We sell small automation equipment from a catalogue to training schools, laboratories and small assembly shops.
They ask for a bench-mounted four-axis SCARA robot arm to pick, place and insert small parts; we plan for 2,000 a year.

1. Reach: 400 mm from the first axis, and in to 150 mm, over an arc of at least 230°.
2. Vertical travel: 160 mm. The bare tool end must get down to the bench and clear parts 110 mm high. It must turn at least 300° each way.
3. Payload: 5 kg with the gripper. It must also press parts home with 125 N anywhere in its reach.
4. Pace: with 1 kg at mid-reach, 25 mm up, 300 mm across, 25 mm down and back in 0.6 s. Heavier loads may go slower. It must return to a point within ±0.02 mm.
5. Tools: our grippers clamp on 25 mm of plain 16 mm h7 shaft. An 8 mm air tube must reach them through its middle. The arm offers 24 V, eight inputs and eight outputs.
6. Bench: M8 threads on 120 × 120 mm, on some benches 120 wide × 135 deep. The base stays within 270 mm deep × 160 mm wide without plugs. Nothing rises above 700 mm. Mass at most 17 kg.
7. Controller: ours stands apart and supplies 200 V servo power, 24 V and 5 V. Its leads end in a straight 24-pole round plug with a 40 mm coupling ring, a 25-pole D-sub, and a 19-pole round plug for a 16 mm panel socket.
8. If power fails, the load must neither drop nor turn; an operator can release it by hand. A slow overrun of the arm is stopped mechanically.
9. It remembers its position for a year without power. The user renews whatever that needs without tools.
10. Dry indoor rooms, IP20.
11. We have machining, sheet-metal and assembly shops, and regular suppliers of forgings, mouldings, castings, extrusions, pressings, sintered parts, gears, coatings, electronics and motion components.

# The design

**Design decisions**

**1. What a fast arm does to its own joints.** I aim for 672°/s at the shoulder and 780°/s at the elbow. With the arm straight, the tool then feels 0.225 × 11.7² + 0.175 × 25.3² = 143 m/s², so 1 kg pulls outward with about 145 N. I hold that force as the limit: the controller slows both joints to √(1/5) = 45% at 5 kg. The other cases are 85 N sideways, which is 5 kg at 17 m/s², and the 125 N press, which tilts the shoulder with 125 × 0.40 = 50 N·m.

**2. Lift the tool, not the arm.** A lifting column would raise about 8.6 kg of arm plus 5 kg, or 133 N before any acceleration. A sliding quill at the arm's end raises about 5.4 kg, or 53 N. The quill wins. Its tip runs from 33 mm below the bench face to 127 mm above it.

The links are 225 and 175 mm. Equal links of 200 mm would also reach, but 5 kg would load the elbow with 0.20 kg·m² instead of 0.15. At 145° of elbow travel the tool comes in to 129 mm.

**3. No backlash at 400 mm.** One arcminute of play in a planetary reducer moves the tool 0.12 mm, six times the allowance. Both joints therefore get 50:1 strain wave units with built-in crossed roller bearings.

- Shoulder: the payload needs 85 × 0.40 = 34 N·m. The size 20 unit allows 56 N·m peak and 25 rated, which leaves 22 at the peak for the arm's own mass. At that ramp the outer arm alone, 6.5 kg centred roughly 0.3 m out, asks 6.5 × 0.3² × 17/0.40 = 25 N·m, so 5 kg at full reach must start more gently. The 400 W motor gives 1.27 × 50 = 63.5 N·m before losses, so the reducer is the limit. Top speed asks 5,600 rpm of its 6,000.
- Elbow: the payload needs 85 × 0.175 = 15 N·m. The size 17 unit allows 34 peak and 16 rated. The 200 W motor turns at its full 6,500 rpm.
- Elbow bearing: with the quill down, 145 N × 0.22 m = 32 N·m, an estimated half of its limit. A load hung below the tip adds to it. With the quill up, the arm's own mass pulls above both joints' bearings and may load them more; that is to be tested.

The elbow motor stands on the elbow. Its 0.9 kg adds only 0.9 × 0.225² = 0.046 kg·m² at the shoulder. A drive from the base would have to pass the shoulder unit's centre, which its input hub fills.

**4. One shaft that slides and turns.** A separate screw beside a splined shaft would stand at least 35 mm aside and load the guide with 125 × 0.035 = 4.4 N·m. A 16 mm ball screw spline has both nuts on one axis and a free 11 mm bore for the air tube.

- Lift: 100 W through a 36:44 belt to a 16 mm lead gives 0.32 × 44/36 × 2π/0.016 = 154 N, rated at 125 N after losses. At 1,120 mm/s the motor turns at 5,130 rpm.
- Roll: 10:1 gives 3.2 N·m, rated at 2.9. In one stage, an 18-tooth pinion would need a 180-tooth pulley, 172 mm across, in an arm 103 mm wide. Two belt stages, 18:60 and 20:60, fit.
- Brakes: 53 N asks 0.11 N·m of the lift motor's brake, which holds 0.32. Roll needs one too, because a loaded screw would turn itself down through a held nut.

**5. Keeping the roll belt taut in a small boss.** At 155 N a strand, the slack side stays tight up to 2 × 155 × 0.02865 = 8.9 N·m, above the 8.7 peak. A belt that has run in to 140 N reaches only 8.0 and needs setting again. An eccentric sleeve moves the reduction shaft ±0.5 mm to set it. The two belts pull opposite ways, so the upper bearing carries (276 × 25 − 84 × 39)/10 = 362 N; the second belt alone would put 690 N on it.

**6. Stiff shells at 2,000 a year.** Milled from solid, the inner arm would start as a 4.8 kg block and lose more than half. Die casting in A380 gives 5 mm walls with ribs where the load runs: twelve radial ribs and a ring wall round the shoulder, and slanted ribs against twist along the beam. The shoulder motor stands upright inside the base, which keeps the foot to 193 × 144 mm.

**7. Twelve cables past two joints.** The bundle is 19 mm across and the reducers' centre holes are 12 mm. It therefore leaves the base through a hollow post and crosses in a 24 mm hose with swivelling ends. A 3 mm steel bracket takes the hose's tug and carries lamp, release button and tool socket, so the cover lifts off without wires.

**8. Stops and memory.** A urethane buffer meets a cast pad 1° past the shoulder's and the elbow's range; at the shoulder, full torque presses with 56/0.067 = 836 N. Clamp collars end the quill's travel 1.5 mm beyond its range. Three AA cells behind a snap hatch keep the encoders counting.

**Making**

- Base, both arms, nut housing: die-cast A380, with 0.5 mm of stock on machined faces. The outer arm's elbow and spline nut bores are cut in one set-up.
- Cover, rear cap, shoulder cap, battery box, hatch: moulded ABS.
- Plates, shelf, bracket: DC01 sheet, laser-cut and bent where needed, without press tools.
- Pulleys: turned and hobbed; 6061-T6 for the large ones and the lift motor's, C45 for the small roll motor pulley and the pinion.
- Post: turned from 304 hollow bar.
- Bought: motors, reducers, screw spline, belts, bearings, seals, hose fittings, sockets, battery pack for the brakes.

**Assembly and service**

1. Build the shoulder motor, adapter and reducer on the bench; lower them into the base and bolt from above. They come out the same way.
2. Fit post, battery box, connector plate with the harness plugged in, rear cap and bottom plate.
3. Bolt on the inner arm; snap in its cap.
4. In the outer arm, fit the elbow drive, then sleeve, reduction shaft, spline nut and roll belt. Set the belt while its spans are open, lock the sleeve, then add the first stage.
5. Fit nut housing and lift motor. Run the quill through before tightening the screw nut's flange, so that it lines itself up.
6. Bolt the outer arm on from below; close the underside.
7. Slip the cover over the hose's free end. Fit bracket and hose, plug in, lower the cover, insert the cells.

**Check against the brief**

1. Reach: met; 400 mm, in to 129 mm, over 260°.
2. Travel: met; 160 mm, from −33 to +127 mm, turning ±360°.
3. Payload 5 kg: met with its centre at the tip, at 45% speed, with 53 N of the lift's rated 125; long grippers are to be tested. Press of 125 N: met for the moment that a part takes; the lift peaks at 375 N, and the shoulder bearing's 50 N·m is under the 64 estimated for the smaller elbow bearing. Holding 125 N for long rests on estimated losses, which are to be measured. The inner arm may yield about 0.45 mm under it at full reach, an estimate to be tested.
4. Cycle and repeatability: to be tested. The lowered quill bends 145 × 200³/(3 × 206,000 × 2,500) = 0.75 mm at full swing and must settle. Continuous running must also keep the reducers' average torque in bounds.
5. Tool shaft, 25 mm of plain 16 h7, 11 mm bore for the 8 mm tube, and 19-pole socket for 8 + 8 signals and two 24 V leads: met.
6. Both bolt patterns: met by six 9 mm holes, 120 mm apart across and 120 or 135 mm along. Base 239 × 144 mm over power socket and hatch: met. Mass 15 kg: met. Height about 600 mm at the hose in mid-range: to be tested over the full swing.
7. Controller plugs: met by a 24-pole, a 25-pole D-sub and a 19-pole socket; the 40 mm coupling ring passes a 44 mm opening.
8. Power loss: met for lift and roll by their brakes (the lift's as above; the screw turns the quill with 53 × 0.016/(2π) = 0.13 N·m, and the roll's holds 0.32 × 10 = 3.2); shoulder and elbow have none and coast. Release by hand: met. The arm's button only asks the controller to lift the brakes with its 24 V, which a dead controller can't do. Each robot therefore comes with a 24 V battery pack that plugs into the power socket in the controller's place and gives both brakes their 2 × 0.3 = 0.6 A while its button is pressed; the other hand holds the load. Slow overrun: missed with the arm folded, otherwise to be tested. The buffers will not stop a full-speed run with full load, and only the controller keeps the folded arm off base and post. Both need urethane pads where a slow folded arm would strike, their place and thickness to be worked out. Because a coasting arm can hit someone, the robot must be sold with a guard round its full swing, whose interlocked door stays locked until the arm stands still, but opens with a key when the power has failed, so that the load can be reached; the guard takes bench space, and its size, fixing and lock are to be worked out.
9. Memory: 2,500 mAh/0.2 mA = 12,500 h, or 17 months, to be tested. Tool-free change: met by a snap hatch with a nail notch.
10. IP20: met. A 39 mm opening for the quill in the cover's top would stand empty with the quill down and admit a finger. The cover therefore closes over the quill: its ceiling lies at 482 mm, and the quill's top reaches 127 + 350 + 1.5 = 478.5 mm at its stop. The air tube slides through an 11 mm hole, under the 12 mm of a test finger.
11. Shops and suppliers: met; each process under Making is among those listed.

The upper reduction bearing sets the roll drive's life, an estimated 3,900 h of unbroken turning at top speed. The brief names no life, so the buyer must say whether that is enough; if not, the boss must grow to take larger bearings.

The model below doesn't yet have the pads or the swing guard; I won't release the robot until both are in.

design.py (build123d, millimetres) builds the pieces and their assembly, and ends with product, the parts list, where each made piece names the folder of its shop programs. Its other words: bodies: what moves as one, the first standing still; joins: how the copies of a body hold; joints: a tree, each at 0 in the pose drawn; couples: gears, screws, belts and cables; cables: drawn only; order: each copy with the way it comes from, and how far; show: about six seconds of the product at work; stands: false if it is held, hung or bolted down; mounted: what a wall, door or bench holds; carries: the load of its use; yearly: how many are made in a year; spec: the ratings, loads, sizes and flows of such a product; drives: what moves each axis; tools: tool points with their payload; unit: two parts of one bought reducer or screw. Part 1 of 4:

FILE: design.py
"""Four-axis SCARA robot: 225 + 175 mm arms, 160 mm quill, 5 kg payload."""
import math
from functools import cache
from typing import NamedTuple

from build123d import *


class Holes(NamedTuple):
    """Like holes, sunk into a face whose z points out of the metal. kind: drill, tap, ream or spot (flat bottom).
    relief: so much of a tapped hole's depth is drilled to clearance, which lets its screw stretch."""
    name: str
    face: Plane
    spots: list
    d: float
    depth: float
    kind: str = "drill"
    blind: bool = False
    relief: float = 0.0


class Bore(NamedTuple):
    """An upright round seat on the centre line, from its chamfered mouth to its floor."""
    name: str
    x: float
    d: float
    mouth: float
    floor: float


UP, DOWN = (0, 0, 1), (0, 0, -1)


def top(z):
    return Plane.XY.offset(z)


def under(z):
    return Plane((0, 0, z), x_dir=(1, 0, 0), z_dir=DOWN)


def polar(r, angle, x=0.0):
    return x + r * math.cos(math.radians(angle)), r * math.sin(math.radians(angle))


def circle_of(d, count, start=0.0, x=0.0):
    return [polar(d / 2, start + k * 360 / count, x) for k in range(count)]


def pairs(*spots):
    """Each spot, and its twin across the centre line."""
    return [(x, side * y) for x, y in spots for side in (1, -1)]


def slope(angle):
    return math.tan(math.radians(angle))


def pitch_radius(teeth):
    return teeth * BELT_PITCH / math.tau


def tip_radius(teeth):
    return pitch_radius(teeth) - CORD_LINE


def centres(belt, big, small):
    """The centre distance at which a belt of so many teeth is taut."""
    step, span = pitch_radius(big) - pitch_radius(small), (belt - (big + small) / 2) * BELT_PITCH / 2
    c = span
    for _ in range(20):
        lean = math.asin(step / c)
        c = (span - step * lean) / math.cos(lean)
    return round(c, 1)


# ---------------------------------------------------------------- axes
INNER_LENGTH, OUTER_LENGTH, STROKE, PAYLOAD = 225, 175, 160, 5
SHOULDER_RANGE, ELBOW_RANGE, ROLL_RANGE = 130, 145, 360
SHOULDER_AT, ELBOW_AT, LIFT_LEFT = -26, 38, 17

# ---------------------------------------------------------------- shop sizes
PITCH = {3: 0.5, 4: 0.7, 5: 0.8, 6: 1.0, 8: 1.25, 32: 1.5, 36: 1.5}
CLEAR = {3: 3.4, 4: 4.5, 5: 5.5, 6: 6.6}
LEAD_IN, PILOT_PLAY = 0.5, 0.04  # chamfer on seats; play of a pilot, taken off the shaft
STOCK, CORE_DRAFT, ROOT_FILLET = 0.5, 2, 1  # die castings: on machined faces; on bosses; in inside corners


# ---------------------------------------------------------------- motors and reducers
class Servo(NamedTuple):
    side: float
    flange: float
    case: float
    brake: float
    encoder: float
    spigot: float
    shaft: float
    shaft_length: float
    bolt: int
    bolts: list
    end_thread: int = 0


class Reducer(NamedTuple):
    flange: float
    thick: float
    body: float
    length: float
    output: float
    output_thick: float
    cup: float
    bolt: int
    bolts: list
    output_bolt: int
    output_bolts: list


SHOULDER_SERVO = Servo(60, 7, 78, 0, 27, 50, 14, 30, 5, circle_of(70, 4, 45), 5)  # 400 W
ELBOW_SERVO = SHOULDER_SERVO._replace(case=55)  # 200 W
ROLL_SERVO = LIFT_SERVO = Servo(40, 6, 55, 35, 22, 30, 8, 25, 4, circle_of(46, 2, 45))  # 100 W with brake
SPIGOT_LENGTH, SHAFT_FLAT, SHAFT_TAP_DEPTH = 2.5, 0.5, 8
SOCKET_OUT, SOCKET_LENGTH, SOCKET_ASIDE, TONGUE_LENGTH, PLUG_LENGTH = 7, 10, 5, 7, 13
TONGUES = {"power": (3.5, 9), "encoder": (4.5, 6.5), "brake": (5.5, 5)}  # thick and wide: no plug enters another kind of socket
SHOULDER_GEAR = Reducer(93, 10, 72, 38, 56, 14, 50, 5, circle_of(82, 8, 22.5), 6, circle_of(32, 8))  # size 20
ELBOW_GEAR = Reducer(79, 9.5, 63, 34, 47, 12, 42, 4, circle_of(71, 6), 5, circle_of(27, 6))  # size 17
GEAR_RATIO, GEAR_PILOT, GEAR_PILOT_LENGTH, OUTPUT_PILOT_LENGTH, GENERATOR_WIDTH, CUP_HOLE = 50, 56, 3, 2, 8, 12
ADAPTER_THICK, ELBOW_ADAPTER_D, ELBOW_BOLT_SINK = 11, 84, 7
REDUCER_ORING, MOTOR_ORING, OUTPUT_ORING = 59, 54, 14  # bores of the three face seals that keep a reducer's grease in
ORING_CORD, ORING_GROOVE, ORING_DEPTH = 1.5, 2.1, 1.15  # squeezed by 23%
HUB_D, HUB_FLATS, HUB_SLEEVE, HUB_LOW, HUB_WEB, HUB_SET_Z = 32, 26, 19, -3, 1.5, 16.5  # heights from the reducer's input face
OLDHAM_D, OLDHAM_THICK, OLDHAM_JAW, OLDHAM_TONGUE, OLDHAM_FLOAT = 36, 2.5, 3, (6, 2), 0.3  # the wave generator centres itself, up to 0.15 off the motor's axis
CIRCLIP, CIRCLIP_GROOVE = (23.5, 18, 1.2), 1.3  # DIN 471 for a 19 mm shaft
HUB_SHOULDER, SHAFT_END = GENERATOR_WIDTH + OLDHAM_THICK + 0.1, SHOULDER_SERVO.shaft_length - ADAPTER_THICK
HUB_NOSE_D, HUB_NOSE_LENGTH = 10, 4  # it reaches into the flexspline's hole, and gives the end screw a length to stretch over
HUB_TOP = SHAFT_END + HUB_WEB
HUB_TIP = HUB_TOP + HUB_NOSE_LENGTH

# ---------------------------------------------------------------- base: x runs to the rear
BASE_FRONT, BASE_REAR, BASE_HALF, BASE_HEIGHT, BASE_DRAFT, BASE_EDGE = -65, 128, 53, 151, 0.8, 1.5
BASE_FLAT, BASE_ROUND_END = 38, -16  # half the flat front; where the rounded flanks end
FACET = ((-63, 20, BASE_HEIGHT), (-22, 51, BASE_HEIGHT), (-63.3, 36.5, 119))
BASE_WALL, BASE_DECK, BASE_RIB, BASE_RIB_DEPTH, BASE_RIBS = 5, 6, 3.5, 8, (-8, 55, 72, 89)
FOOT_HALF, FOOT_THICK, FOOT_CORNER = 72, 9, 32
FOOT_BOLT_Y, FOOT_BOLT_FRONT, FOOT_BOLT_REAR = 60, -30, (90, 105)
COLLAR_R, COLLAR_TOP = 50.5, 156
BASE_PAD_R, BASE_PAD_ANGLE, BASE_PAD_TOP, PAD_DRAFT = 76, 38.5, 156.7, 3  # the angle is to each side
POST_X, POST_SEAT, POST_THREAD, POST_BOSS = 102, 151.5, 36, 139
SHOULDER_INPUT = 149  # the reducer's input face
SHOULDER_SEAT = Bore("shoulder drive seat", 0, SHOULDER_GEAR.flange, COLLAR_TOP, SHOULDER_INPUT - ADAPTER_THICK)
LEDGE, LEDGE_BOSS, SEAT_WALL, SEAT_TIE, MOTOR_WINDOW, BOTTOM_RECESS, BOTTOM_THICK = 6, 3, 3, 23, 63, 5, 3
SOCKET_NOTCH = (38, 11)  # reach and half width of the notch by which the motor's sockets pass the ledge
BOTTOM_FROM, BOTTOM_TO, BOTTOM_HALF = -62, 125, 55.5
BOTTOM_NOTCH, BOTTOM_NOTCH_CORNER = 16, 1.5  # plate and recess pass round the lands that carry the table bolts' heads
HATCH_Z, HATCH_WIDE, HATCH_HIGH, BEZEL = 53.5, 66, 76, 1.5
BOX_WIDE, BOX_HIGH, BOX_DEEP, BOX_WALL, BOX_Y, BARB = 62, 63, 21, 1.6, -3.5, 0.75
HATCH_LEDGE, LATCH_WIDE, LATCH_HIGH, CATCH_WIDE, CATCH_THICK, CATCH_DEPTH, LEAD_HOLE = 0.6, 11, 9, 10, 1.2, 9, (26.2, -18)
NOTCH_FLOOR, NAIL_GAP, PULL_THICK, PULL_LENGTH, PIP = 0.8, 1.7, 2, 5, (1.8, 0.4)
OUTLET_Z, OUTLET_D, OUTLET_LENGTH, OUTLET_WALL, EAR_THICK, OUTLET_FLATS = 42, 64, 37, 2.5, 2.5, (60.3, 7)
OUTLET_MOUTH = 44  # passes the 40 mm coupling ring of the supply cable's straight plug
PANEL_HALF, PANEL_LOW, PANEL_HIGH, PANEL_THICK, PANEL_LAP = 45, -33, 94, 4, 9  # from the outlet's centre
FRONT = Plane((BASE_FRONT + HATCH_Z * slope(BASE_DRAFT), 0, HATCH_Z), x_dir=(0, -1, 0), z_dir=(-1, 0, slope(BASE_DRAFT)))
REAR = Plane((BASE_REAR - OUTLET_Z * slope(BASE_DRAFT), 0, OUTLET_Z), x_dir=(0, 1, 0), z_dir=(1, 0, slope(BASE_DRAFT)))
FOOT_BOLTS = Holes("table bolts M8 on 120 x 120 and 135", under(0), pairs(*[(x, FOOT_BOLT_Y) for x in (FOOT_BOLT_FRONT, *FOOT_BOLT_REAR)]), 9, FOOT_THICK)
FOOT_SPOTS = Holes("bolt head faces", top(FOOT_THICK), FOOT_BOLTS.spots, 14, 0.5, "spot", True)
FOOT_DOWELS = Holes("table dowels", under(0), pairs((-18, 62)), 4, FOOT_THICK, "ream")
BOTTOM_SCREWS = Holes("bottom plate screws", under(BOTTOM_RECESS), pairs(*[(x, 50.5) for x in (*BASE_RIBS[:2], 117)]), 3, 6, "tap", True)
SHOULDER_BOLTS = Holes("shoulder reducer bolts", top(SHOULDER_SEAT.floor), SHOULDER_GEAR.bolts, 5, LEDGE + LEDGE_BOSS, "tap")
BASE_SPARES = Holes("user's holes", top(BASE_HEIGHT), pairs((103, 38), (116, 38)), 4, BASE_DECK, "tap")
PANEL_SCREWS = Holes("connector plate screws", REAR, [(x, y) for x in (-40.5, 40.5) for y in (-24, 34, 86)], 3, BASE_WALL, "tap")
PANEL_HOLES = Holes("plate screws", top(PANEL_THICK), PANEL_SCREWS.spots, CLEAR[3], PANEL_THICK)
BASE_EARTH = Holes("earth screws", under(BASE_HEIGHT - BASE_DECK), pairs((62, 8)), 4, 6.5, "tap", True)
OUTLET_SCREWS = Holes("rear cap screws", top(PANEL_THICK), [polar(37, a) for a in (38, 180, -38)], 3, PANEL_THICK, "tap")
POWER_SHELL, POWER_FLANGE, POWER_LIFT, POWER_WAY = 30, 38, 25, 28  # 24-pole round socket on standoffs
POWER_STANDOFFS = circle_of(42, 4, 45)
DSUB_AT, DSUB_CUT, DSUB_SCREW_X, PANEL_TOOL_AT = (0, 75), (42, 11.5), 23.5, (0, 53)  # D-sub 25 for the encoders, round socket for the tool
DSUB_SCREWS = Holes("D-sub screws", top(PANEL_THICK), [(s * DSUB_SCREW_X, DSUB_AT[1]) for s in (1, -1)], 3, PANEL_THICK, "tap")
VENTS, VENT_WIDE = [((s * x, y), length) for s in (1, -1) for x, y, length in ((32, 63, 38), (21, 55, 22))], 4  # middle and length of the slots
EARTH_SCREW = Holes("earth screw", top(PANEL_THICK), [(-30, -19)], 4, PANEL_THICK, "tap")
SHELF_Y, SHELF_HALF, SHELF_DEEP, SHELF_HIGH, SHELF_THICK, SHELF_BEND = 27, 32, 31, 14, 1.5, 1.5  # behind the connector plate
SHELF_SCREWS = Holes("shelf screws", under(0), [(s * 12, -SHELF_Y - 9) for s in (1, -1)], 3, PANEL_THICK, "tap")
COUPLINGS = {"Motor": ((-17, 20), (19, 7)), "Control": ((18, 20), (13, 9))}  # place on the shelf, and tongue: neither plug enters the other's socket
COUPLING_WALL, COUPLING_RIM, COUPLING_BACK, COUPLING_PLUG = 1.5, 2, 9, 10
CELL_D, CELL_LENGTH, CELL_BAY, CELL_PITCH, HOLDER_FLOOR = 14.3, 50.3, 14.6, 15.6, 2  # IEC LR6
HOLDER_SCREWS = [(side * CELL_PITCH / 2, BOX_Y) for side in (-1, 1)]
BOARD_X, BOARD_SIZE, BOARD_THICK, BOARD_LIFT = 76, (62, 72), 1.6, 10
BOARD_HOLES = pairs((-26.5, 31.5), (26.5, 31.5))
BOARD_PLUGS = {"battery": (-16, -29), "controller": (-20, 0), "shoulder": (0, 24), "elbow": (0, 8), "lift": (0, -8), "roll": (0, -24)}
STANDOFF_D = {3: 4.2, 4: 7.1}

# ---------------------------------------------------------------- post, hose and its fittings
POST_D, POST_WAIST_D, POST_BORE, POST_LENGTH, POST_WAIST, POST_FLATS, POST_ACROSS = 44.5, 41.5, 28, 128, (49, 109), (27.5, 42.5), 41
POST_SPIGOT, POST_RELIEF, POST_TAP_DEPTH, POST_CORE_DEPTH, POST_TURN = 12, 3, 15, 20, -27
GLAND_THREAD, GLAND_THREAD_LENGTH, GLAND_HEIGHT, GLAND_NUT_D, GLAND_CAP_D, HOSE_D = 32, 12, 34, 50, 47.5, 24
GLAND_NUT_HIGH, GLAND_GAP, GLAND_FLATS, GLAND_RIBS = 9.5, 1.5, (46.5, 45), 96  # across the flats of nut and cap
GLAND_WAY, SWIVEL_NECK, SWIVEL_RIB = 22, 30, (33, 16, 19)  # the rib that the cap turns on: diameter, from, to
BUNDLE_R, CORE_R, POWER_D, ENCODER_D, THIN_D, EARTH_D, PLUG_HEIGHT = 7, 2.2, 5, 4.5, 3, 2.5, 12  # the cables in the hose
BUNDLE = (EARTH_D, POWER_D, POWER_D, ENCODER_D, ENCODER_D, POWER_D, ENCODER_D, POWER_D)  # eight round four thin ones
GROMMET_LENGTH, GROMMET_SQUEEZE = 10, 0.4

# ---------------------------------------------------------------- inner arm: x runs from the shoulder to the elbow
ARM_BOTTOM, ARM_TOP, ARM_HALF, ARM_DRAFT, ARM_EDGE = 159.5, 194.3, 49.6, 1.2, 1.2
SHOULDER_R, SHOULDER_BLEND, SKIRT_BOTTOM, SKIRT_END = 58.5, 90, 157.5, 30
CROWN_R, CROWN_TOP_R, CROWN_TOP = 55.6, 48.5, 203
CROWN_CEILING, CROWN_RIBS, RIB_FOOT, REDUCER_ROOM = 196, 12, 166, 37.5
MARK_OUT, MARK_WIDE, MARK_TOP = 63, 10, 171  # zero mark lug
ARM_NICK = (61.5, 5.5, 2)  # in the lower edge of each flank: place, width and height
ARM_PAD_R, ARM_PAD_ANGLE, ARM_PAD_TOP = (52, 70), 22.5, 198.7
ARM_WALL, RIB, WEB, ARM_PLATE_THICK, ARM_PLATE_FROM = 5, 4, 6, 2, 78
CAP_D, CAP_THICK = 92, 2
GATE_FLAT = 0.4  # on the cap's rim: the gate's vestige stands clear of the seat
CAP_SKIRT_D, CAP_SKIRT, CAP_BEAD, CAP_GROOVE, CAP_HOOK_Y, CAP_HOOK_WIDE = 52, 6.5, 0.3, 2.5, 13, 7  # four snap hooks
PRY_WIDE, PRY_DEEP, PRY_RELIEF = 6, 2, (5, 1.2)  # a blade enters a notch in the cap's rim, and a groove round the seat lets it under
SHOULDER_OUTPUT, ELBOW_OUTPUT, WELL_R = SHOULDER_INPUT + SHOULDER_GEAR.length, 178, 34
BUFFER_WIDE, BUFFER_LONG, BUFFER_HIGH, BUFFER_BORE, BUFFER_BOLT = 16, 25, 8, 12.4, 8  # 6 of urethane before and behind the bolt's head
SHOULDER_BUFFER_X, SHOULDER_BUFFER_Z, ELBOW_BUFFER_X, ELBOW_BUFFER_Z, BUFFER_BOSS = 67, 159.8, 61, 203, 19
BUFFER_CORE, SHOULDER_BUFFER_CORE_TOP = 5.6, 185.5  # the tip of the pin that cores a buffer's boss
SHOULDER_PILOT = Bore("shoulder output pilot", 0, SHOULDER_GEAR.output, SHOULDER_OUTPUT - OUTPUT_PILOT_LENGTH, SHOULDER_OUTPUT)
ELBOW_PILOT = Bore("elbow output pilot", INNER_LENGTH, ELBOW_GEAR.output, ELBOW_OUTPUT + OUTPUT_PILOT_LENGTH, ELBOW_OUTPUT)
CAP_SEAT = Bore("cap recess", 0, CAP_D + 0.4, CROWN_TOP, CROWN_TOP - CAP_THICK)
CAP_BORE = Bore("cap bore", 0, CAP_SKIRT_D, CAP_SEAT.floor, CAP_SEAT.floor - CAP_SKIRT - 0.5)
CAP_CATCH = Bore("groove for the cap's hooks", 0, CAP_SKIRT_D + 1.2, CAP_BORE.floor + CAP_GROOVE, CAP_BORE.floor)
SHOULDER_HEADS = Bore("shoulder screw face", 0, 46, SHOULDER_OUTPUT + WEB + STOCK, SHOULDER_OUTPUT + WEB)
ELBOW_HEADS = Bore("elbow screw face", INNER_LENGTH, 40, ELBOW_OUTPUT - WEB - STOCK, ELBOW_OUTPUT - WEB)
SHOULDER_PORT = Holes("grease port", top(SHOULDER_HEADS.floor), [(0, 0)], 6, WEB, "tap")
ELBOW_PORT = SHOULDER_PORT._replace(face=under(ELBOW_HEADS.floor), spots=[(INNER_LENGTH, 0)])
PORT_WASHER = (12, 6.4, 1.6)
SHOULDER_SCREWS = Holes("shoulder output screws", top(SHOULDER_OUTPUT + WEB), SHOULDER_GEAR.output_bolts, CLEAR[6], WEB)
ELBOW_SCREWS = Holes("elbow output screws", under(ELBOW_OUTPUT - WEB), [(INNER_LENGTH + x, y) for x, y in ELBOW_GEAR.output_bolts], CLEAR[5], WEB)
ARM_RIBS = (SHOULDER_BUFFER_X, 90, 117, 145, 175)
ARM_BRACES, BRACE_RING = pairs((ARM_RIBS[0], 38), (ARM_RIBS[-1], 36)), (8, 12.5)  # where the slanted ribs end, and the radii of the ring in which they meet
ARM_PLATE_SCREWS = Holes("arm plate screws", under(ARM_BOTTOM), pairs((ARM_RIBS[1], 35)) + ARM_BRACES[2:] + [(267, 0)], 3, 9, "tap", True, relief=3)
SHOULDER_BUFFER = Holes("buffer screw", under(SHOULDER_BUFFER_Z), [(SHOULDER_BUFFER_X, 0)], BUFFER_BOLT, 14, "tap", True)
ARM_SPARES = Holes("user's stop holes", top(ARM_TOP), [(141, 0)] + pairs((145, 33)), 4, 6, "tap", True)

# ---------------------------------------------------------------- lift and roll drives
BELT_PITCH, CORD_LINE, BELT_BACK, LEAD = 3, 0.38, 1.3, 16  # toothed belts 3GT
GROOVE_ROOT, GROOVE_FLANK, FLANK_OFFSET, LAND_EDGE = 0.85, 1.53, 0.61, 0.25  # radii of the 3GT groove, 1.15 deep and 1.84 wide
ROLL_TEETH, PINION_TEETH, ROLL_BELT = 60, 20, 71  # 7 of the pinion's teeth are in mesh
REDUCTION_TEETH, ROLL_MOTOR_TEETH, REDUCTION_BELT = 60, 18, 86
LIFT_TEETH, LIFT_MOTOR_TEETH, LIFT_BELT = 44, 36, 85
ROLL_TENSION, REDUCTION_TENSION = 155, 44  # N a strand, with both belts on; the roll belt's slack strand stays taut up to the drive's peak
ROLL_STRETCH = 0.2  # the roll belt's centres grow by so much under its tension
PINION_X = OUTER_LENGTH - centres(ROLL_BELT, ROLL_TEETH, PINION_TEETH) - ROLL_STRETCH
ROLL_MOTOR_X = PINION_X - centres(REDUCTION_BELT, REDUCTION_TEETH, ROLL_MOTOR_TEETH)
LIFT_MOTOR_X = OUTER_LENGTH - centres(LIFT_BELT, LIFT_TEETH, LIFT_MOTOR_TEETH)
NUT_BODY, NUT_FLANGE, NUT_FLANGE_THICK, NUT_RING, NUT_SPIGOT, NUT_BOLT_CIRCLE = 42, 54, 4, 17, 32.5, 48
SPLINE_NUT_LENGTH, SPLINE_NUT_TOP, SPLINE_SEAT, SPLINE_BOLTS = 46.4, 213, 197, circle_of(25, 4, 45)
SCREW_NUT_LENGTH, SCREW_NUT_BOTTOM, SCREW_SEAT, SCREW_BOLTS = 38, 244, 270, circle_of(25.5, 4, 45)
PULLEY_WEB, PULLEY_BORE, PULLEY_RECESS = 3, 17, 32
ROLL_PULLEY_Z, ROLL_PULLEY_WIDTH, ROLL_BELT_Z, ROLL_BELT_WIDTH = 207.5, 16, 208.5, 15
REDUCTION_Z, REDUCTION_WIDTH, REDUCTION_BELT_WIDTH = 225, 10, 9
LIFT_Z, LIFT_WIDTH, LIFT_BELT_WIDTH, LIFT_PULLEY_WIDTH = 241, 11, 9, 13
GUIDE_THICK, GUIDE_BORE, REDUCTION_GUIDE_D, LIFT_GUIDE_D, NUT_GUIDE_D, PINION_GUIDE_D = 1, 8.1, 60, 38, 45, 22
LIFT_HUB_D, LIFT_HUB_LENGTH, ROLL_HUB_D, ROLL_HUB_LENGTH = 16, 8, 14, 6.5
GUIDE_SCREWS = Holes("guide screws", top(LIFT_WIDTH), circle_of(23, 3, 105), 3, LIFT_WIDTH, "tap")
JOURNAL, BEARING_D, BEARING_WIDTH, BEARING_Z, SPACER = 8, 19, 6, 188, 4  # two bearings 698; the reduction belt pulls against the roll belt, and relieves them
BEARING_TOP = BEARING_Z + 2 * BEARING_WIDTH + SPACER
SLEEVE_D, SLEEVE_OFFSET, SLEEVE_RIM, SLEEVE_NOTCH = 22, 0.5, 1, 2  # turning the eccentric sleeve tensions the roll belt
SLEEVE_WEB_D, SLEEVE_END_PLAY = 12, 0.1  # a web between the bearings takes the lock screw's thrust, and keeps their seats round
WASHER_D, WASHER_THICK, END_THREAD, END_RELIEF = 11, 1.5, 6, 2
PINION_Z, PINION_PILOT, PINION_BOLTS, PINION_THREAD = 208, 5, circle_of(10.5, 4, 45), 6  # four screws clamp the reduction pulley to the pinion's face
PLATE_THICK, PLATE_HALF, PLATE_LENGTH, PLATE_BEND, PLATE_SLOTS, SLOT_Y, SLOT_TRAVEL = 4, 37, 42, 3, (-9, 4), 32, 3
TAB_X, TAB_WIDTH, TAB_HEIGHT, TAB_HOLE = 19, 12, 18, 12
PILLAR_HIGH, PILLAR_LONG, PILLAR_WIDE = 22, 25, 10  # two aluminium pillars lead the lift motor's heat into the arm
PILLAR_X = LIFT_MOTOR_X - sum(PLATE_SLOTS) / 2

# ---------------------------------------------------------------- quill
QUILL_D, QUILL_BORE, QUILL_TIP, QUILL_LENGTH, TOOL_END = 16, 11, 110, 350, 25
STOP_D, STOP_THICK, STOP_SLIT, STOP_SCREW_X, STOP_HEAD, STOP_NOTCH, STOP_TURN, BUMPER_THICK = 35, 10, 1.5, 12, 6, 7.5, 80, 3
BUMPER, OVERTRAVEL = (STOP_D - 5, QUILL_D - 0.8, BUMPER_THICK), 1.5
UPPER_STOP = SCREW_NUT_BOTTOM + SCREW_NUT_LENGTH + STROKE - LIFT_LEFT + BUMPER_THICK + OVERTRAVEL

# ---------------------------------------------------------------- outer arm: x runs from the elbow to the quill
TRAY_TOP, LIP_BOTTOM, LIP_R, LIP_REAR, TRAY_BLEND = 238, 231.5, 51.5, -14, 3
RING_BOTTOM, RING_R, RING_TOP_R = 195, 49, 50.3
BEAM_BOTTOM, BEAM_HALF, BEAM_DRAFT = 199.5, 34, 3.5
NOSE_BOTTOM, NOSE_R, NOSE_TOP_R = 182.5, 35.3, 42.7
BOSS_BOTTOM, BOSS_R, BOSS_TOP = 185.5, 17.5, 206.5
TRAY_WALL, NOSE_FLOOR, ELBOW_ROOM_R, SCREW_BOSS_WALL = 5, 188.5, 43.8, 2
ELBOW_INPUT = ELBOW_OUTPUT + ELBOW_GEAR.length
ELBOW_LEDGE = ELBOW_INPUT - ELBOW_GEAR.thick
NOSE_CAP_D, NOSE_CAP_THICK, NOSE_BOSS_D, NOSE_BOSS_LENGTH, NOSE_CAP_ROOM, NOSE_CAP_SINK = 68, 4, 41.5, 15, 36, 2.4
BEARING_CAP_D, BEARING_CAP_THICK, BEARING_CAP_ROOM, BEARING_CAP_FLOOR, BEARING_CAP_SINK = 34, 2.8, 14, -1.6, 1.3
ELBOW_BORE = Bore("elbow reducer bore", 0, ELBOW_GEAR.body, ELBOW_LEDGE, RING_BOTTOM)
SPLINE_BORE = Bore("spline nut bore", OUTER_LENGTH, NUT_BODY, SPLINE_SEAT, NOSE_BOTTOM)
BEARING_CAP_SEAT = Bore("bearing cap seat", PINION_X, BEARING_CAP_D + 1, NOSE_BOTTOM, BOSS_BOTTOM)
SLEEVE_BORE = Bore("sleeve bore", PINION_X, SLEEVE_D, BOSS_BOTTOM, BEARING_TOP + SLEEVE_RIM)
SLEEVE_STOP = Bore("sleeve stop", PINION_X, SLEEVE_D - 1.5, BOSS_TOP, SLEEVE_BORE.floor)
SLEEVE_LOCK = Holes("sleeve lock screw", Plane((PINION_X, -BOSS_R - 0.4, BEARING_Z + BEARING_WIDTH + SPACER / 2), x_dir=UP, z_dir=(0, -1, 0)), [(0, 0)], 4, 7.2, "tap")
LOWER_SEAT = Bore("lower bearing seat", SLEEVE_OFFSET, BEARING_D, BOSS_BOTTOM + 0.1, BEARING_Z + BEARING_WIDTH + SLEEVE_END_PLAY)  # in the sleeve
UPPER_SEAT = Bore("upper bearing seat", SLEEVE_OFFSET, BEARING_D, SLEEVE_BORE.floor, BEARING_TOP - BEARING_WIDTH)
SEAT_LEAD_IN = 0.3
ELBOW_FACE = Bore("elbow reducer face", 0, ELBOW_GEAR.flange + 3, ELBOW_LEDGE + 2, ELBOW_LEDGE)
SPLINE_FACE = Bore("spline nut face", OUTER_LENGTH, NUT_FLANGE + 3, BOSS_TOP + 1, SPLINE_SEAT)
COVER_SCREW_R = 47.5
COVER_SCREWS = Holes("cover screws", top(TRAY_TOP), pairs(polar(COVER_SCREW_R, 31, OUTER_LENGTH), (137, COVER_SCREW_R), (42, COVER_SCREW_R), polar(COVER_SCREW_R, 159, LIP_REAR - 0.5)), 3, TRAY_TOP - LIP_BOTTOM + 1, "tap")
ELBOW_BOLTS = Holes("elbow reducer bolts", top(ELBOW_LEDGE), ELBOW_GEAR.bolts, 4, ELBOW_LEDGE - RING_BOTTOM, "tap")
SPLINE_SCREWS = Holes("spline nut screws", top(SPLINE_SEAT), circle_of(NUT_BOLT_CIRCLE, 6, 30, OUTER_LENGTH), 3, 7, "tap", True)
HOUSING_SCREWS = Holes("nut housing screws", top(TRAY_TOP), pairs(polar(35, 42, OUTER_LENGTH), (160, 34.5)), 4, 8, "tap", True)
HOUSING_DOWELS = Holes("nut housing dowels", top(TRAY_TOP), pairs(polar(35, 78, OUTER_LENGTH)), 3, 6, "ream", True)
ROLL_PLATE_SCREWS = Holes("roll plate screws", top(TRAY_TOP), pairs(*[(ROLL_MOTOR_X + x, SLOT_Y) for x in PLATE_SLOTS]), 4, 8, "tap", True)
PILLARS = Holes("pillars", top(TRAY_TOP), pairs(*[(LIFT_MOTOR_X - x, SLOT_Y) for x in PLATE_SLOTS]), 4, 10, "tap", True)
BRACKET_REAR_SCREWS = Holes("bracket screws", top(TRAY_TOP), pairs((-47, 8.5)), 4, 6.3, "tap", True)
ARM_EARTH = Holes("earth screw", top(TRAY_TOP), [(37, 34)], 4, 6.5, "tap", True)
NOSE_CAP_SCREWS = Holes("nose cap screws", under(NOSE_BOTTOM), pairs(polar(30.5, 57, OUTER_LENGTH), polar(30.5, 137, OUTER_LENGTH)), 3, NOSE_FLOOR - NOSE_BOTTOM, "tap")
BEARING_CAP_SCREWS = Holes("bearing cap screws", under(BOSS_BOTTOM), pairs(polar(14.2, 112, PINION_X)), 3, 6, "tap", True)
ELBOW_BUFFER = Holes("buffer screw", under(ELBOW_BUFFER_Z), [(ELBOW_BUFFER_X, 0)], BUFFER_BOLT, 12, "tap")

# ---------------------------------------------------------------- nut housing
HOUSING_R, HOUSING_WALL, HOUSING_FOOT_R, HOUSING_FOOT, HOUSING_ROOF, HOUSING_FROM = 30.5, 4, 38.5, 5, 6, 134
NUT_FLOAT = 0.3  # the screw nut lines itself up on the quill before its flange is tightened
SCREW_BORE = Bore("screw nut bore", OUTER_LENGTH, NUT_BODY + NUT_FLOAT, SCREW_SEAT, SCREW_SEAT - HOUSING_ROOF)
HOUSING_HOLES = Holes("foot screws", under(TRAY_TOP), HOUSING_SCREWS.spots, CLEAR[4], HOUSING_FOOT)
HOUSING_PIN = Holes("dowel", under(TRAY_TOP), HOUSING_DOWELS.spots[:1], HOUSING_DOWELS.d, HOUSING_FOOT, "ream")
DOWEL_SLOT = Holes("second dowel", under(TRAY_TOP), HOUSING_DOWELS.spots[1:], HOUSING_DOWELS.d + 0.02, HOUSING_FOOT)
DOWEL_SLOT_LENGTH = 4  # the slot points at the round hole, so the second dowel only keeps the housing from turning
SCREW_NUT_SCREWS = Holes("screw nut screws", top(SCREW_SEAT), SPLINE_SCREWS.spots, 3, HOUSING_ROOF, "tap")
BRACKET_FRONT_SCREWS = Holes("bracket screws", top(SCREW_SEAT), pairs((141.5, 16)), 4, HOUSING_ROOF, "tap")

# ---------------------------------------------------------------- cover, and the hose bracket under it
FLANGE_R, FLANGE_THICK, COVER_R, COVER_REAR, COVER_DRAFT, COVER_WALL, COVER_EDGE = 54.5, 3, 42, -16.5, 1.6, 3, 4
ROOF_Z, ROOF_PITCH, RIDGE_X, RIDGE_ROUND = 418.5, 9.5, 119, 20  # the roof's height over the elbow
BROW = ((168, 410), (220, 331))  # the curve that falls from the ridge to the nose
TURRET_TOP, TURRET_R, TURRET_DRAFT, TURRET_BLEND, TURRET_HOLE = 485, 31.87, 1, 3, 11  # it closes over the raised quill; the hole passes the air tube, but no finger
ROOF = Plane((0, 0, ROOF_Z), x_dir=(1, 0, slope(ROOF_PITCH)), z_dir=(-slope(ROOF_PITCH), 0, 1))
GLAND_AT, LAMP_AT, ROOF_SCREWS = (87.5, 0), (-2, 0), pairs((112, 27), (-22, 27))
TOOL_SOCKET_AT, BUTTON_AT = (38, -12), (38, 14)
LAMP_D, LAMP_HEIGHT, LAMP_THREAD, TOOL_SOCKET_THREAD, BUTTON_THREAD = 28, 13.5, 22, 16, 12
PANEL_BODY, PANEL_NUT, PANEL_RIM, PANEL_PLUG, ROOF_GAP = 15, 5, 2, 7, 1.1
BRACKET_THICK, BRACKET_BEND, BRACKET_DROP, BRACKET_HALF, BRACKET_LEG_HALF = 3, 3, 10, 33, 22
BRACKET_REAR, BRACKET_FRONT, BRACKET_FOOT, BRACKET_HEEL_HALF = -36, 130.5, 13.5, 14  # inner faces of the legs
BRACKET_WIDE, LEG_WINDOW = (-29, 119), (20, 100)
RING_SPIGOT = 38
LOCK_WASHER = (7.6, 4.4, 1.8)  # a wedge-locking pair under each of the bracket's screws, which the hose tugs at


# ================================================================ features
def spin(points, mode=Mode.ADD, at=(0, 0)):
    """Revolves an outline of (radius, z) about an upright axis."""
    with BuildSketch(Plane.XZ.shift_origin((at[0], 0, 0)).offset(-at[1])) as outline:
        Polygon(*points, align=None)
    return revolve(outline.sketch, Axis((*at, 0), (0, 0, 1)), mode=mode)


def boss(spots, r, tip, root, mode=Mode.ADD, angle=CORE_DRAFT):
    """Drafted round bosses or cores, r at the tip and wider at the root."""
    for spot in spots:
        spin([(0, tip), (r, tip), (r + abs(root - tip) * slope(angle), root), (0, root)], mode, spot)


def rod(d, z0, z1, mode=Mode.ADD, spots=((0, 0),)):
    with Locations(*[(x, y, (z0 + z1) / 2) for x, y in spots]):
        Cylinder(d / 2, abs(z1 - z0), mode=mode)


def block(x0, x1, y0, y1, z0, z1, mode=Mode.ADD):
    with Locations(((x0 + x1) / 2, (y0 + y1) / 2, (z0 + z1) / 2)):
        Box(abs(x1 - x0), abs(y1 - y0), abs(z1 - z0), mode=mode)


def stadium(x0, x1, r, z):
    with BuildSketch(top(z)) as plan:
        with Locations(((x0 + x1) / 2, 0)):
            SlotCenterToCenter(x1 - x0, 2 * r)
    return plan.sketch


def oblong(face, x0, x1, y0, y1, corner=0.0):
    with BuildSketch(face) as plan:
        with Locations(((x0 + x1) / 2, (y0 + y1) / 2)):
            RectangleRounded(x1 - x0, y1 - y0, corner) if corner else Rectangle(x1 - x0, y1 - y0)
    return plan.sketch


def sector(z, radii, half_angle, turn=0.0, x=0.0):
    """Part of a ring about x, with radial ends and round corners."""
    with BuildSketch(top(z)) as plan:
        with Locations(Pos(x, 0) * Rot(0, 0, turn)):
            Circle(radii[1])
            Circle(radii[0], mode=Mode.SUBTRACT)
            Polygon((0, 0), *[polar(2 * radii[1], a) for a in (-half_angle, half_angle)], align=None, mode=Mode.INTERSECT)
        fillet(plan.vertices(), 2)
    return plan.sketch


def taper(plan, way, length, angle, mode=Mode.ADD):
    """Extrudes a sketch along way, narrowing by the draft angle."""
    root = Plane(plan.face().center(), z_dir=way)
    with BuildPart() as prism:
        extrude(plan, length, dir=way)
        draft([f for f in prism.faces() if abs(f.normal_at().dot(root.z_dir)) < 0.1], root, angle)
    return add(prism.part, mode=mode)


def flats(d, across, z0, z1, angle=0.0):
    """Six spanner flats on a round of diameter d."""
    with BuildPart() as corners:
        rod(d + 2, z0, z1)
        with BuildSketch(top(z0)):
            RegularPolygon(across / 2, 6, major_radius=False, rotation=30)
        extrude(amount=z1 - z0, taper=angle, mode=Mode.SUBTRACT)
    add(corners.part, mode=Mode.SUBTRACT)


def level(part, z):
    """The edges that lie at height z."""
    return ShapeList(e for e in part.edges() if all(abs((e @ t).Z - z) < 1e-3 for t in (0, 0.4, 1)))


def drilled_depth(holes):
    """How deep the drill's full diameter goes in a blind hole."""
    return holes.depth + {"tap": 2 * PITCH.get(holes.d, 0), "ream": 1}.get(holes.kind, 0)


def pilot_drill(holes):
    return holes.d - {"tap": PITCH.get(holes.d, 0), "ream": 0.2}.get(holes.kind, 0)


def sink(*tables, above=1.0):
    for holes in tables:
        low = (Align.CENTER, Align.CENTER, Align.MIN)
        depth = holes.depth + (0 if holes.blind else 0.3)
        with Locations(*seats(holes, -depth)):
            Cylinder(holes.d / 2, depth + max(above, 3 * (holes.kind == "spot")), align=low, mode=Mode.SUBTRACT)
        if holes.blind and holes.kind in ("tap", "ream"):
            with Locations(*seats(holes, -drilled_depth(holes))):
                Cylinder(pilot_drill(holes) / 2, drilled_depth(holes), align=low, mode=Mode.SUBTRACT)
        if holes.relief:
            with Locations(*seats(holes, -holes.relief)):
                Cylinder(CLEAR[holes.d] / 2, holes.relief + above, align=low, mode=Mode.SUBTRACT)


def seats(holes, lift=0.0):
    """Where the screws of these holes bear, lift above their face."""
    return [holes.face.location * Pos(x, y, lift) for x, y in holes.spots]


def bore(*bores, lead=LEAD_IN):
    for b in bores:
        out, r = math.copysign(1, b.mouth - b.floor), b.d / 2
        spin([(0, b.floor), (r, b.floor), (r, b.mouth - out * lead), (r + lead, b.mouth), (0, b.mouth)] if lead else
             [(0, b.floor), (r, b.floor), (r, b.mouth), (0, b.mouth)], Mode.SUBTRACT, (b.x, 0))


def cored(b):
    """The drafted core that leaves stock in a bore that is entered from its mouth."""
    out = math.copysign(1, b.mouth - b.floor)
    boss([(b.x, 0)], b.d / 2 - STOCK - abs(b.mouth - b.floor) * slope(1), b.floor + out * STOCK, b.mouth + out * 2 * STOCK, Mode.SUBTRACT, 1)


# ================================================================ base
def base_plan(inset):
    half = BASE_HALF - inset
    with BuildSketch() as plan:
        with BuildLine():
            Polyline((BASE_ROUND_END, half), (BASE_REAR - inset, half), (BASE_REAR - inset, -half), (BASE_ROUND_END, -half))
            flanks = [TangentArc((BASE_ROUND_END, s * half), (BASE_FRONT + inset, s * (BASE_FLAT - 0.7 * inset)), tangent=(-1, 0)) for s in (1, -1)]
            Line(flanks[0] @ 1, flanks[1] @ 1)
        make_face()
    return plan.sketch


def bottom_outline(inset, z=0.0):
    notch, (first, last) = BOTTOM_NOTCH + 2 * inset, FOOT_BOLT_REAR
    with BuildSketch(top(z)) as plan:
        add(oblong(Plane.XY, BOTTOM_FROM + inset, BOTTOM_TO - inset, inset - BOTTOM_HALF, BOTTOM_HALF - inset))
        fillet(plan.vertices().group_by(Axis.X)[0], 22 - inset)
        fillet(plan.vertices().group_by(Axis.X)[-1], 3 - inset)
        with Locations(*pairs((FOOT_BOLT_FRONT, FOOT_BOLT_Y))):
            Circle(notch / 2, mode=Mode.SUBTRACT)
        with Locations(*pairs(((first + last) / 2, FOOT_BOLT_Y))):
            SlotCenterToCenter(last - first, notch, mode=Mode.SUBTRACT)
        fillet([v for v in plan.vertices() if abs(v.Y) > BOTTOM_HALF - 1 and FOOT_BOLT_FRONT - notch / 2 < v.X < last + notch / 2], BOTTOM_NOTCH_CORNER - inset)
    return plan.sketch


def facets(inset):
    for side in (1, -1):
        a, b, c = (Vector(x, side * y, z) for x, y, z in FACET)
        normal = (b - a).cross(c - a).normalized()
        split(bisect_by=Plane(a, z_dir=normal if normal.Z > 0 else -normal).offset(-inset), keep=Keep.BOTTOM)


@cache
def base_skin():
    with BuildPart() as base:
        taper(base_plan(0), UP, BASE_HEIGHT, BASE_DRAFT)
        facets(0)
        with BuildSketch(mode=Mode.PRIVATE) as foot:
            add(oblong(Plane.XY, BASE_FRONT, BASE_REAR, -FOOT_HALF, FOOT_HALF))
            fillet(foot.vertices().group_by(Axis.X)[0], FOOT_CORNER)
            fillet(foot.vertices().group_by(Axis.X)[-1], 2)
        taper(foot.sketch, UP, FOOT_THICK, BASE_DRAFT)
        fillet([e for e in level(base, FOOT_THICK) if abs(e.center().Y) < BASE_HALF and e.length > 25], 2)
        fillet([e for e in base.edges() if e.bounding_box().max.Z > FACET[2][2] + 2], BASE_EDGE)
        taper(base.faces().sort_by(Axis.Z)[0], DOWN, STOCK, BASE_DRAFT)
        boss([(0, 0)], COLLAR_R, COLLAR_TOP, BASE_HEIGHT - 2)
        boss([(POST_X, 0)], POST_D / 2 - 0.5, POST_SEAT + STOCK, BASE_HEIGHT - 1)
        taper(sector(BASE_HEIGHT - 1, (COLLAR_R - 2, BASE_PAD_R), BASE_PAD_ANGLE), UP, BASE_PAD_TOP - BASE_HEIGHT + 1, PAD_DRAFT)  # meets the shoulder buffer 1 degree past the range
        fillet([e for e in level(base, BASE_HEIGHT) if 20 < e.center().X < POST_X - 10 and abs(e.center().Y) < BASE_HALF - 5 and e.length < 150], ROOT_FILLET)
        cored(SHOULDER_SEAT)
    return base.part

def base_room():
    ledge, half = SHOULDER_SEAT.floor - LEDGE, MOTOR_WINDOW / 2
    with BuildPart() as room:
        taper(base_plan(BASE_WALL), UP, BASE_HEIGHT - BASE_DECK, BASE_DRAFT)
        fillet([e for e in room.edges() if e.bounding_box().size.Z > 100 and abs(e.center().X) > 50], 4)
        facets(BASE_RIB)
        fillet([e for e in room.edges() if e.bounding_box().min.Z > FACET[2][2] - 10 and e.center().X > 0 and e.bounding_box().size.Z < 1], 2 * ROOT_FILLET)
        taper(sector(BASE_HEIGHT - BASE_DECK, (COLLAR_R - 4, BASE_PAD_R - BASE_WALL), BASE_PAD_ANGLE - 5), UP, BASE_PAD_TOP - BASE_HEIGHT, PAD_DRAFT)  # cores the pad
        boss(BASE_EARTH.spots, BASE_EARTH.d, BASE_HEIGHT - BASE_DECK, BASE_PAD_TOP, Mode.SUBTRACT, PAD_DRAFT)
        for x, y in pairs(*[(x, BASE_HALF - BASE_WALL) for x in BASE_RIBS]):
            taper(oblong(top(BOTTOM_RECESS), x - BASE_RIB / 2, x + BASE_RIB / 2, y - BASE_RIB_DEPTH, y + BASE_RIB_DEPTH, 1.5), UP, BASE_HEIGHT, -BASE_DRAFT, Mode.SUBTRACT)
        boss([(0, 0)], SHOULDER_SEAT.d / 2 + SEAT_WALL, ledge, BASE_HEIGHT, Mode.SUBTRACT)
        taper(oblong(top(ledge), -SEAT_TIE, SEAT_TIE, -BASE_HALF, BASE_HALF), UP, BASE_HEIGHT - ledge, -CORE_DRAFT, Mode.SUBTRACT)  # ties the seat to the flanks
        boss(SHOULDER_BOLTS.spots, SHOULDER_BOLTS.d, ledge - LEDGE_BOSS, ledge + 1, Mode.SUBTRACT)
        boss([(POST_X, 0)], POST_THREAD / 2 + BASE_WALL, POST_BOSS, BASE_HEIGHT, Mode.SUBTRACT)
        taper(oblong(top(ledge - 1), -half, half, -half, half, 8), UP, LEDGE + 3, CORE_DRAFT)
        taper(oblong(top(ledge - LEDGE_BOSS - 1), 0, SOCKET_NOTCH[0] + 0.5, -SOCKET_NOTCH[1], SOCKET_NOTCH[1], 1.5), UP, LEDGE + LEDGE_BOSS + 3, 1)
        boss([(POST_X, 0)], (POST_THREAD - PITCH[POST_THREAD]) / 2 - 2 * STOCK, POST_SEAT + 2, POST_BOSS - 1)
        taper(bottom_outline(-0.7, -1), UP, BOTTOM_RECESS + 1, CORE_DRAFT)
    return room.part


def base_windows():
    """What the two slides form: the openings for the battery box and for the sockets.."""
    depth, windows = BASE_WALL + 2, []
    front = oblong(FRONT.offset(-depth), -BOX_WIDE / 2 - 0.1, BOX_WIDE / 2 + 0.1, BOX_Y - BOX_HIGH / 2 - 0.1, BOX_Y + BOX_HIGH / 2 + 0.1, 2)
    rear = oblong(REAR.offset(-depth), PANEL_LAP - PANEL_HALF, PANEL_HALF - PANEL_LAP, PANEL_LOW + PANEL_LAP, PANEL_HIGH - PANEL_LAP, 6)
    for mouth, face in ((front, FRONT), (rear, REAR)):
        with BuildPart() as window:
            taper(mouth, face.z_dir, 70, -3)
        windows.append(window.part)
    return windows


@cache
def base_casting():
    with BuildPart() as base:
        add(base_skin())
        add([base_room(), *base_windows()], mode=Mode.SUBTRACT)
    return base.part


def make_base():
    with BuildPart() as base:
        add(base_casting())
        split(bisect_by=Plane.XY)
        rod(POST_D + 1, POST_SEAT, POST_SEAT + 1, Mode.SUBTRACT, [(POST_X, 0)])
        bore(SHOULDER_SEAT, Bore("post thread", POST_X, POST_THREAD, POST_SEAT, POST_BOSS - 1))
        sink(FOOT_BOLTS, FOOT_SPOTS, FOOT_DOWELS, BOTTOM_SCREWS, SHOULDER_BOLTS, BASE_SPARES, PANEL_SCREWS, BASE_EARTH)
    return base.part


def bottom_plate_face():
    with BuildSketch() as plate:
        add(bottom_outline(0))
        with Locations(*BOTTOM_SCREWS.spots):
            Circle(CLEAR[3] / 2, mode=Mode.SUBTRACT)
        with Locations(*[(BOARD_X + x, y) for x, y in BOARD_HOLES]):
            Circle(STANDOFF_D[3] / 2, mode=Mode.SUBTRACT)
    return plate.sketch


def make_bottom_plate():
    with BuildPart() as plate:
        extrude(bottom_plate_face(), BOTTOM_THICK)
    return plate.part


def connector_plate_face():
    with BuildSketch() as plate:
        add(oblong(Plane.XY, -PANEL_HALF, PANEL_HALF, PANEL_LOW, PANEL_HIGH, 4))
        Circle(POWER_WAY / 2, mode=Mode.SUBTRACT)
        with Locations(*POWER_STANDOFFS):
            Circle(STANDOFF_D[3] / 2, mode=Mode.SUBTRACT)
        with Locations(DSUB_AT):
            RectangleRounded(*DSUB_CUT, 2, mode=Mode.SUBTRACT)  # D-sub 25, mounted from the front
        with Locations(PANEL_TOOL_AT):
            Circle(TOOL_SOCKET_THREAD / 2 + 0.2, mode=Mode.SUBTRACT)
        for middle, length in VENTS:
            with Locations(middle):
                SlotOverall(length, VENT_WIDE, rotation=90, mode=Mode.SUBTRACT)
    return plate.sketch


def make_connector_plate():
    with BuildPart() as plate:
        extrude(connector_plate_face(), PANEL_THICK)
        sink(PANEL_HOLES, OUTLET_SCREWS, SHELF_SCREWS, DSUB_SCREWS, EARTH_SCREW)
    return plate.part


SHELF_HOLES = Holes("screws", Plane((0, SHELF_THICK, 0), x_dir=(1, 0, 0), z_dir=(0, 1, 0)), [(x, y + SHELF_Y) for x, y in SHELF_SCREWS.spots], CLEAR[3], SHELF_THICK)


def shelf_face(rear):
    """The level part from above, running on flat to y = rear."""
    with BuildSketch() as shelf:
        add(oblong(Plane.XY, -SHELF_HALF, SHELF_HALF, rear, SHELF_DEEP))
        fillet(shelf.vertices().group_by(Axis.Y)[-1], 4)
        for at, tongue in COUPLINGS.values():
            with Locations(at):
                Rectangle(*[size + 2 * COUPLING_WALL + 0.2 for size in tongue], mode=Mode.SUBTRACT)
    return shelf.sketch


def make_coupling_shelf():
    bend = SHELF_BEND + SHELF_THICK
    with BuildPart() as shelf:
        extrude(shelf_face(bend), SHELF_THICK)
        with BuildSketch(Plane.YZ):
            with BuildLine():
                RadiusArc((bend, 0), (0, bend), bend)
                Polyline((0, bend), (0, SHELF_HIGH), (SHELF_THICK, SHELF_HIGH), (SHELF_THICK, bend))
                RadiusArc((SHELF_THICK, bend), (bend, SHELF_THICK), -SHELF_BEND)
                Line((bend, SHELF_THICK), (bend, 0))
            make_face()
        extrude(amount=SHELF_HALF, both=True)
        sink(SHELF_HOLES)
    return shelf.part


@cache
def rear_cap_skin():
    with BuildPart() as cap:
        boss([(0, 0)], OUTLET_D / 2 - OUTLET_LENGTH * slope(1.5), OUTLET_LENGTH, 0, angle=1.5)
        fillet(level(cap, OUTLET_LENGTH), OUTLET_WALL + 1)
        for x, y in OUTLET_SCREWS.spots:  # ears
            with BuildSketch(mode=Mode.PRIVATE) as ear:
                with Locations((0.9 * x, 0.9 * y)):
                    SlotCenterToCenter(0.2 * math.hypot(x, y), 9, rotation=math.degrees(math.atan2(y, x)))
            taper(ear.sketch, UP, EAR_THICK, CORE_DRAFT)
        flats(OUTLET_D, OUTLET_FLATS[0], OUTLET_LENGTH - OUTLET_FLATS[1], OUTLET_LENGTH, 1)
    return cap.part


def make_rear_cap():
    ceiling = OUTLET_LENGTH - OUTLET_WALL
    with BuildPart() as cap:
        add(rear_cap_skin())
        boss([(0, 0)], OUTLET_D / 2 - OUTLET_WALL - ceiling * slope(1.5), ceiling, -1, Mode.SUBTRACT, 1.5)
        fillet(level(cap, ceiling), 1)
        boss([(0, 0)], OUTLET_MOUTH / 2, OUTLET_LENGTH + 1, ceiling - 1, Mode.SUBTRACT)
        boss(OUTLET_SCREWS.spots, CLEAR[3] / 2, EAR_THICK + 1, -1, Mode.SUBTRACT, 1)
    return cap.part


def box_outline(inset, z):
    return oblong(top(z), inset - BOX_WIDE / 2, BOX_WIDE / 2 - inset, BOX_Y - BOX_HIGH / 2 + inset, BOX_Y + BOX_HIGH / 2 - inset, max(2.5 - inset, 0.9))


def barb(x, y, z, wide, ramp, back):
    """A catch that stands out from x and leads in from below. Its back slants by so many degrees, and bears on an edge at z."""
    out, tip = math.copysign(1, x), z - (BARB - 0.15) * slope(back)
    with BuildSketch(Plane.XZ.offset(-y)) as tooth:
        Polygon((x - out * 0.3, z + 0.45 * slope(back)), (x + out * BARB, tip), (x + out * BARB, tip - 0.5), (x - out * 0.3, z - ramp), align=None)
    extrude(tooth.sketch, wide / 2, both=True)


@cache
def battery_box_skin():
    with BuildPart() as box:
        taper(oblong(top(BEZEL), -HATCH_WIDE / 2, HATCH_WIDE / 2, -HATCH_HIGH / 2, HATCH_HIGH / 2, 2.5), DOWN, BEZEL, CORE_DRAFT)
        taper(box_outline(0, 0), DOWN, BOX_DEEP, 1)
        boss(HOLDER_SCREWS, 2.4, -BOX_DEEP - 4, 0.5 - BOX_DEEP, angle=1)
        for side in (1, -1):
            for y in (-16, 16):
                barb(side * BOX_WIDE / 2, BOX_Y + y, -BASE_WALL, 6, 4, 25)  # the slant takes up the cast wall's tolerance
    return box.part


def catch_windows():
    with BuildPart() as windows:
        for side in (1, -1):
            mouth = Plane((side * (BOX_WIDE / 2 - BOX_WALL - 1), BOX_Y, -CATCH_DEPTH), x_dir=(0, 1, 0), z_dir=(side, 0, 0))
            low, high = sorted((-4.5 * side, 0))
            taper(oblong(mouth, -CATCH_WIDE / 2 - 1, CATCH_WIDE / 2 + 1, low, high), mouth.z_dir, 5, -1)
    return windows.part


def make_battery_box():
    with BuildPart() as box:
        add(battery_box_skin())
        taper(box_outline(BOX_WALL - 0.02, 1), DOWN, BOX_DEEP - BOX_WALL + 1, 1, Mode.SUBTRACT)
        taper(box_outline(BOX_WALL - HATCH_LEDGE, 0), UP, BEZEL + 1, -CORE_DRAFT, Mode.SUBTRACT)
        edge = BOX_Y + BOX_HIGH / 2 - BOX_WALL
        taper(oblong(top(NOTCH_FLOOR), -LATCH_WIDE / 2, LATCH_WIDE / 2, edge, edge + LATCH_HIGH + HATCH_LEDGE), UP, BEZEL, -CORE_DRAFT, Mode.SUBTRACT)  # nail notch
        fillet(level(box, BOX_WALL - BOX_DEEP), 0.7)
        add(catch_windows(), mode=Mode.SUBTRACT)
        rod(1.7, -BOX_DEEP - 5, 2 - BOX_DEEP, Mode.SUBTRACT, HOLDER_SCREWS)
        boss([LEAD_HOLE], 2.1, -BOX_DEEP - 1, 2 - BOX_DEEP, Mode.SUBTRACT, 1)
    return box.part


@cache
def hatch_skin():
    gap, edge = BOX_WALL - HATCH_LEDGE + 0.25, BOX_Y + BOX_HIGH / 2 - BOX_WALL
    face, pull_top = BOX_WIDE / 2 - BOX_WALL - 0.3, NOTCH_FLOOR + NAIL_GAP + PULL_THICK
    with BuildPart() as hatch:
        taper(box_outline(gap, BEZEL), DOWN, BEZEL, CORE_DRAFT)
        taper(oblong(top(BEZEL), 0.5 - LATCH_WIDE / 2, LATCH_WIDE / 2 - 0.5, edge - 2, edge + PULL_LENGTH, 1), UP, pull_top - BEZEL, CORE_DRAFT)  # pull tab
        boss([(0, edge - 4.5), (-4, edge - 7), (4, edge - 7)], PIP[0] / 2, BEZEL + PIP[1], BEZEL - 0.1, angle=30)  # grip pips
        for side in (1, -1):  # snap arms
            low, high = sorted((side * face, side * (face - CATCH_THICK)))
            taper(oblong(top(0.5), low, high, BOX_Y - CATCH_WIDE / 2, BOX_Y + CATCH_WIDE / 2), DOWN, CATCH_DEPTH + 4, 0.5)
            barb(side * face, BOX_Y, -CATCH_DEPTH, CATCH_WIDE - 1, 3.2, 45)  # lets go at a pull of about 25 N
    return hatch.part


def make_hatch():
    with BuildPart() as hatch:
        add(hatch_skin())
        rim = level(hatch, 0).sort_by(Axis.Y)[-1].center().Y
        block(-LATCH_WIDE, LATCH_WIDE, rim + BEZEL * slope(CORE_DRAFT), rim + 2 * PULL_LENGTH, BEZEL, NOTCH_FLOOR + NAIL_GAP, Mode.SUBTRACT)  # a nail gets under the tab
    return hatch.part


def make_junction_board():
    with BuildPart() as board:
        with BuildSketch():
            Rectangle(*BOARD_SIZE)
            with Locations(*BOARD_HOLES):
                Circle(1.6, mode=Mode.SUBTRACT)
        extrude(amount=BOARD_THICK)
    return board.part


def post_outline():
    r, waist, thread, relief = POST_D / 2, POST_WAIST_D / 2, POST_THREAD / 2, POST_THREAD / 2 - 1.2
    return [(thread - 1, -POST_SPIGOT), (thread, 1 - POST_SPIGOT), (thread, -POST_RELIEF), (relief, -POST_RELIEF), (relief, 0), (r, 0),
            (r, POST_WAIST[0] - 0.7), (waist, POST_WAIST[0] + 0.8), (waist, POST_WAIST[1] - 0.8), (r, POST_WAIST[1] + 0.7), (r, POST_LENGTH - LEAD_IN), (r - LEAD_IN, POST_LENGTH)]


def make_post():
    with BuildPart() as post:
        spin([(POST_BORE / 2, -POST_SPIGOT), *post_outline(), (POST_BORE / 2, POST_LENGTH)])
        rod(GLAND_THREAD, POST_LENGTH - POST_TAP_DEPTH, POST_LENGTH, Mode.SUBTRACT)  # M32 x 1.5
        rod(GLAND_THREAD - PITCH[GLAND_THREAD], POST_LENGTH - POST_CORE_DEPTH, POST_LENGTH, Mode.SUBTRACT)
        for side in (1, -1):
            block(side * POST_ACROSS / 2, side * POST_D, -POST_D, POST_D, *POST_FLATS, Mode.SUBTRACT)
    return post.part


# ================================================================ shoulder and elbow drives
def adapter_holes(gear):
    bolts = Holes("reducer bolts", under(0), gear.bolts, CLEAR[gear.bolt], ADAPTER_THICK)
    motor = Holes("motor screws", under(0), SHOULDER_SERVO.bolts, SHOULDER_SERVO.bolt, ADAPTER_THICK, "tap")
    return [bolts, motor] + [Holes("bolt heads", under(0), gear.bolts, 8, ELBOW_BOLT_SINK, "spot", True)] * (gear is ELBOW_GEAR)


def adapter_bore():
    pilot, spigot, step = GEAR_PILOT / 2, SHOULDER_SERVO.spigot / 2, ADAPTER_THICK - GEAR_PILOT_LENGTH - 0.3
    return [(pilot + LEAD_IN, ADAPTER_THICK), (pilot, ADAPTER_THICK - LEAD_IN), (pilot, step), (spigot, step), (spigot, LEAD_IN), (spigot + LEAD_IN, 0)]


def oring_radii(size):
    inner = size / 2 - 0.3
    return inner, inner + ORING_GROOVE


def oring_groove(size, z, way, x=0.0):
    """In the face at z. way: 1 it is sunk upward, -1 downward."""
    (inner, outer), floor = oring_radii(size), z + way * ORING_DEPTH
    spin([(inner, z), (inner, floor), (outer, floor), (outer, z)], Mode.SUBTRACT, (x, 0))


def adapter(d, gear):
    with BuildPart() as flange:
        spin([*barrel(d, 0, ADAPTER_THICK), *adapter_bore()])
        oring_groove(REDUCER_ORING, ADAPTER_THICK, -1)
        oring_groove(MOTOR_ORING, 0, 1)
        sink(*adapter_holes(gear))
    return flange.part


def barrel(d, z0, z1, edge=LEAD_IN):
    """The outline of a round face from z0 to z1, chamfered at both ends."""
    way = math.copysign(abs(edge), z1 - z0)
    return [(d / 2 - edge, z0), (d / 2, z0 + way), (d / 2, z1 - way), (d / 2 - edge, z1)]


def bore_outline(d, z1, z0, edge=0.3):
    return barrel(d, z1, z0, -edge)


def make_shoulder_adapter():
    return adapter(SHOULDER_GEAR.flange - PILOT_PLAY, SHOULDER_GEAR)


def make_elbow_adapter():
    return adapter(ELBOW_ADAPTER_D, ELBOW_GEAR)
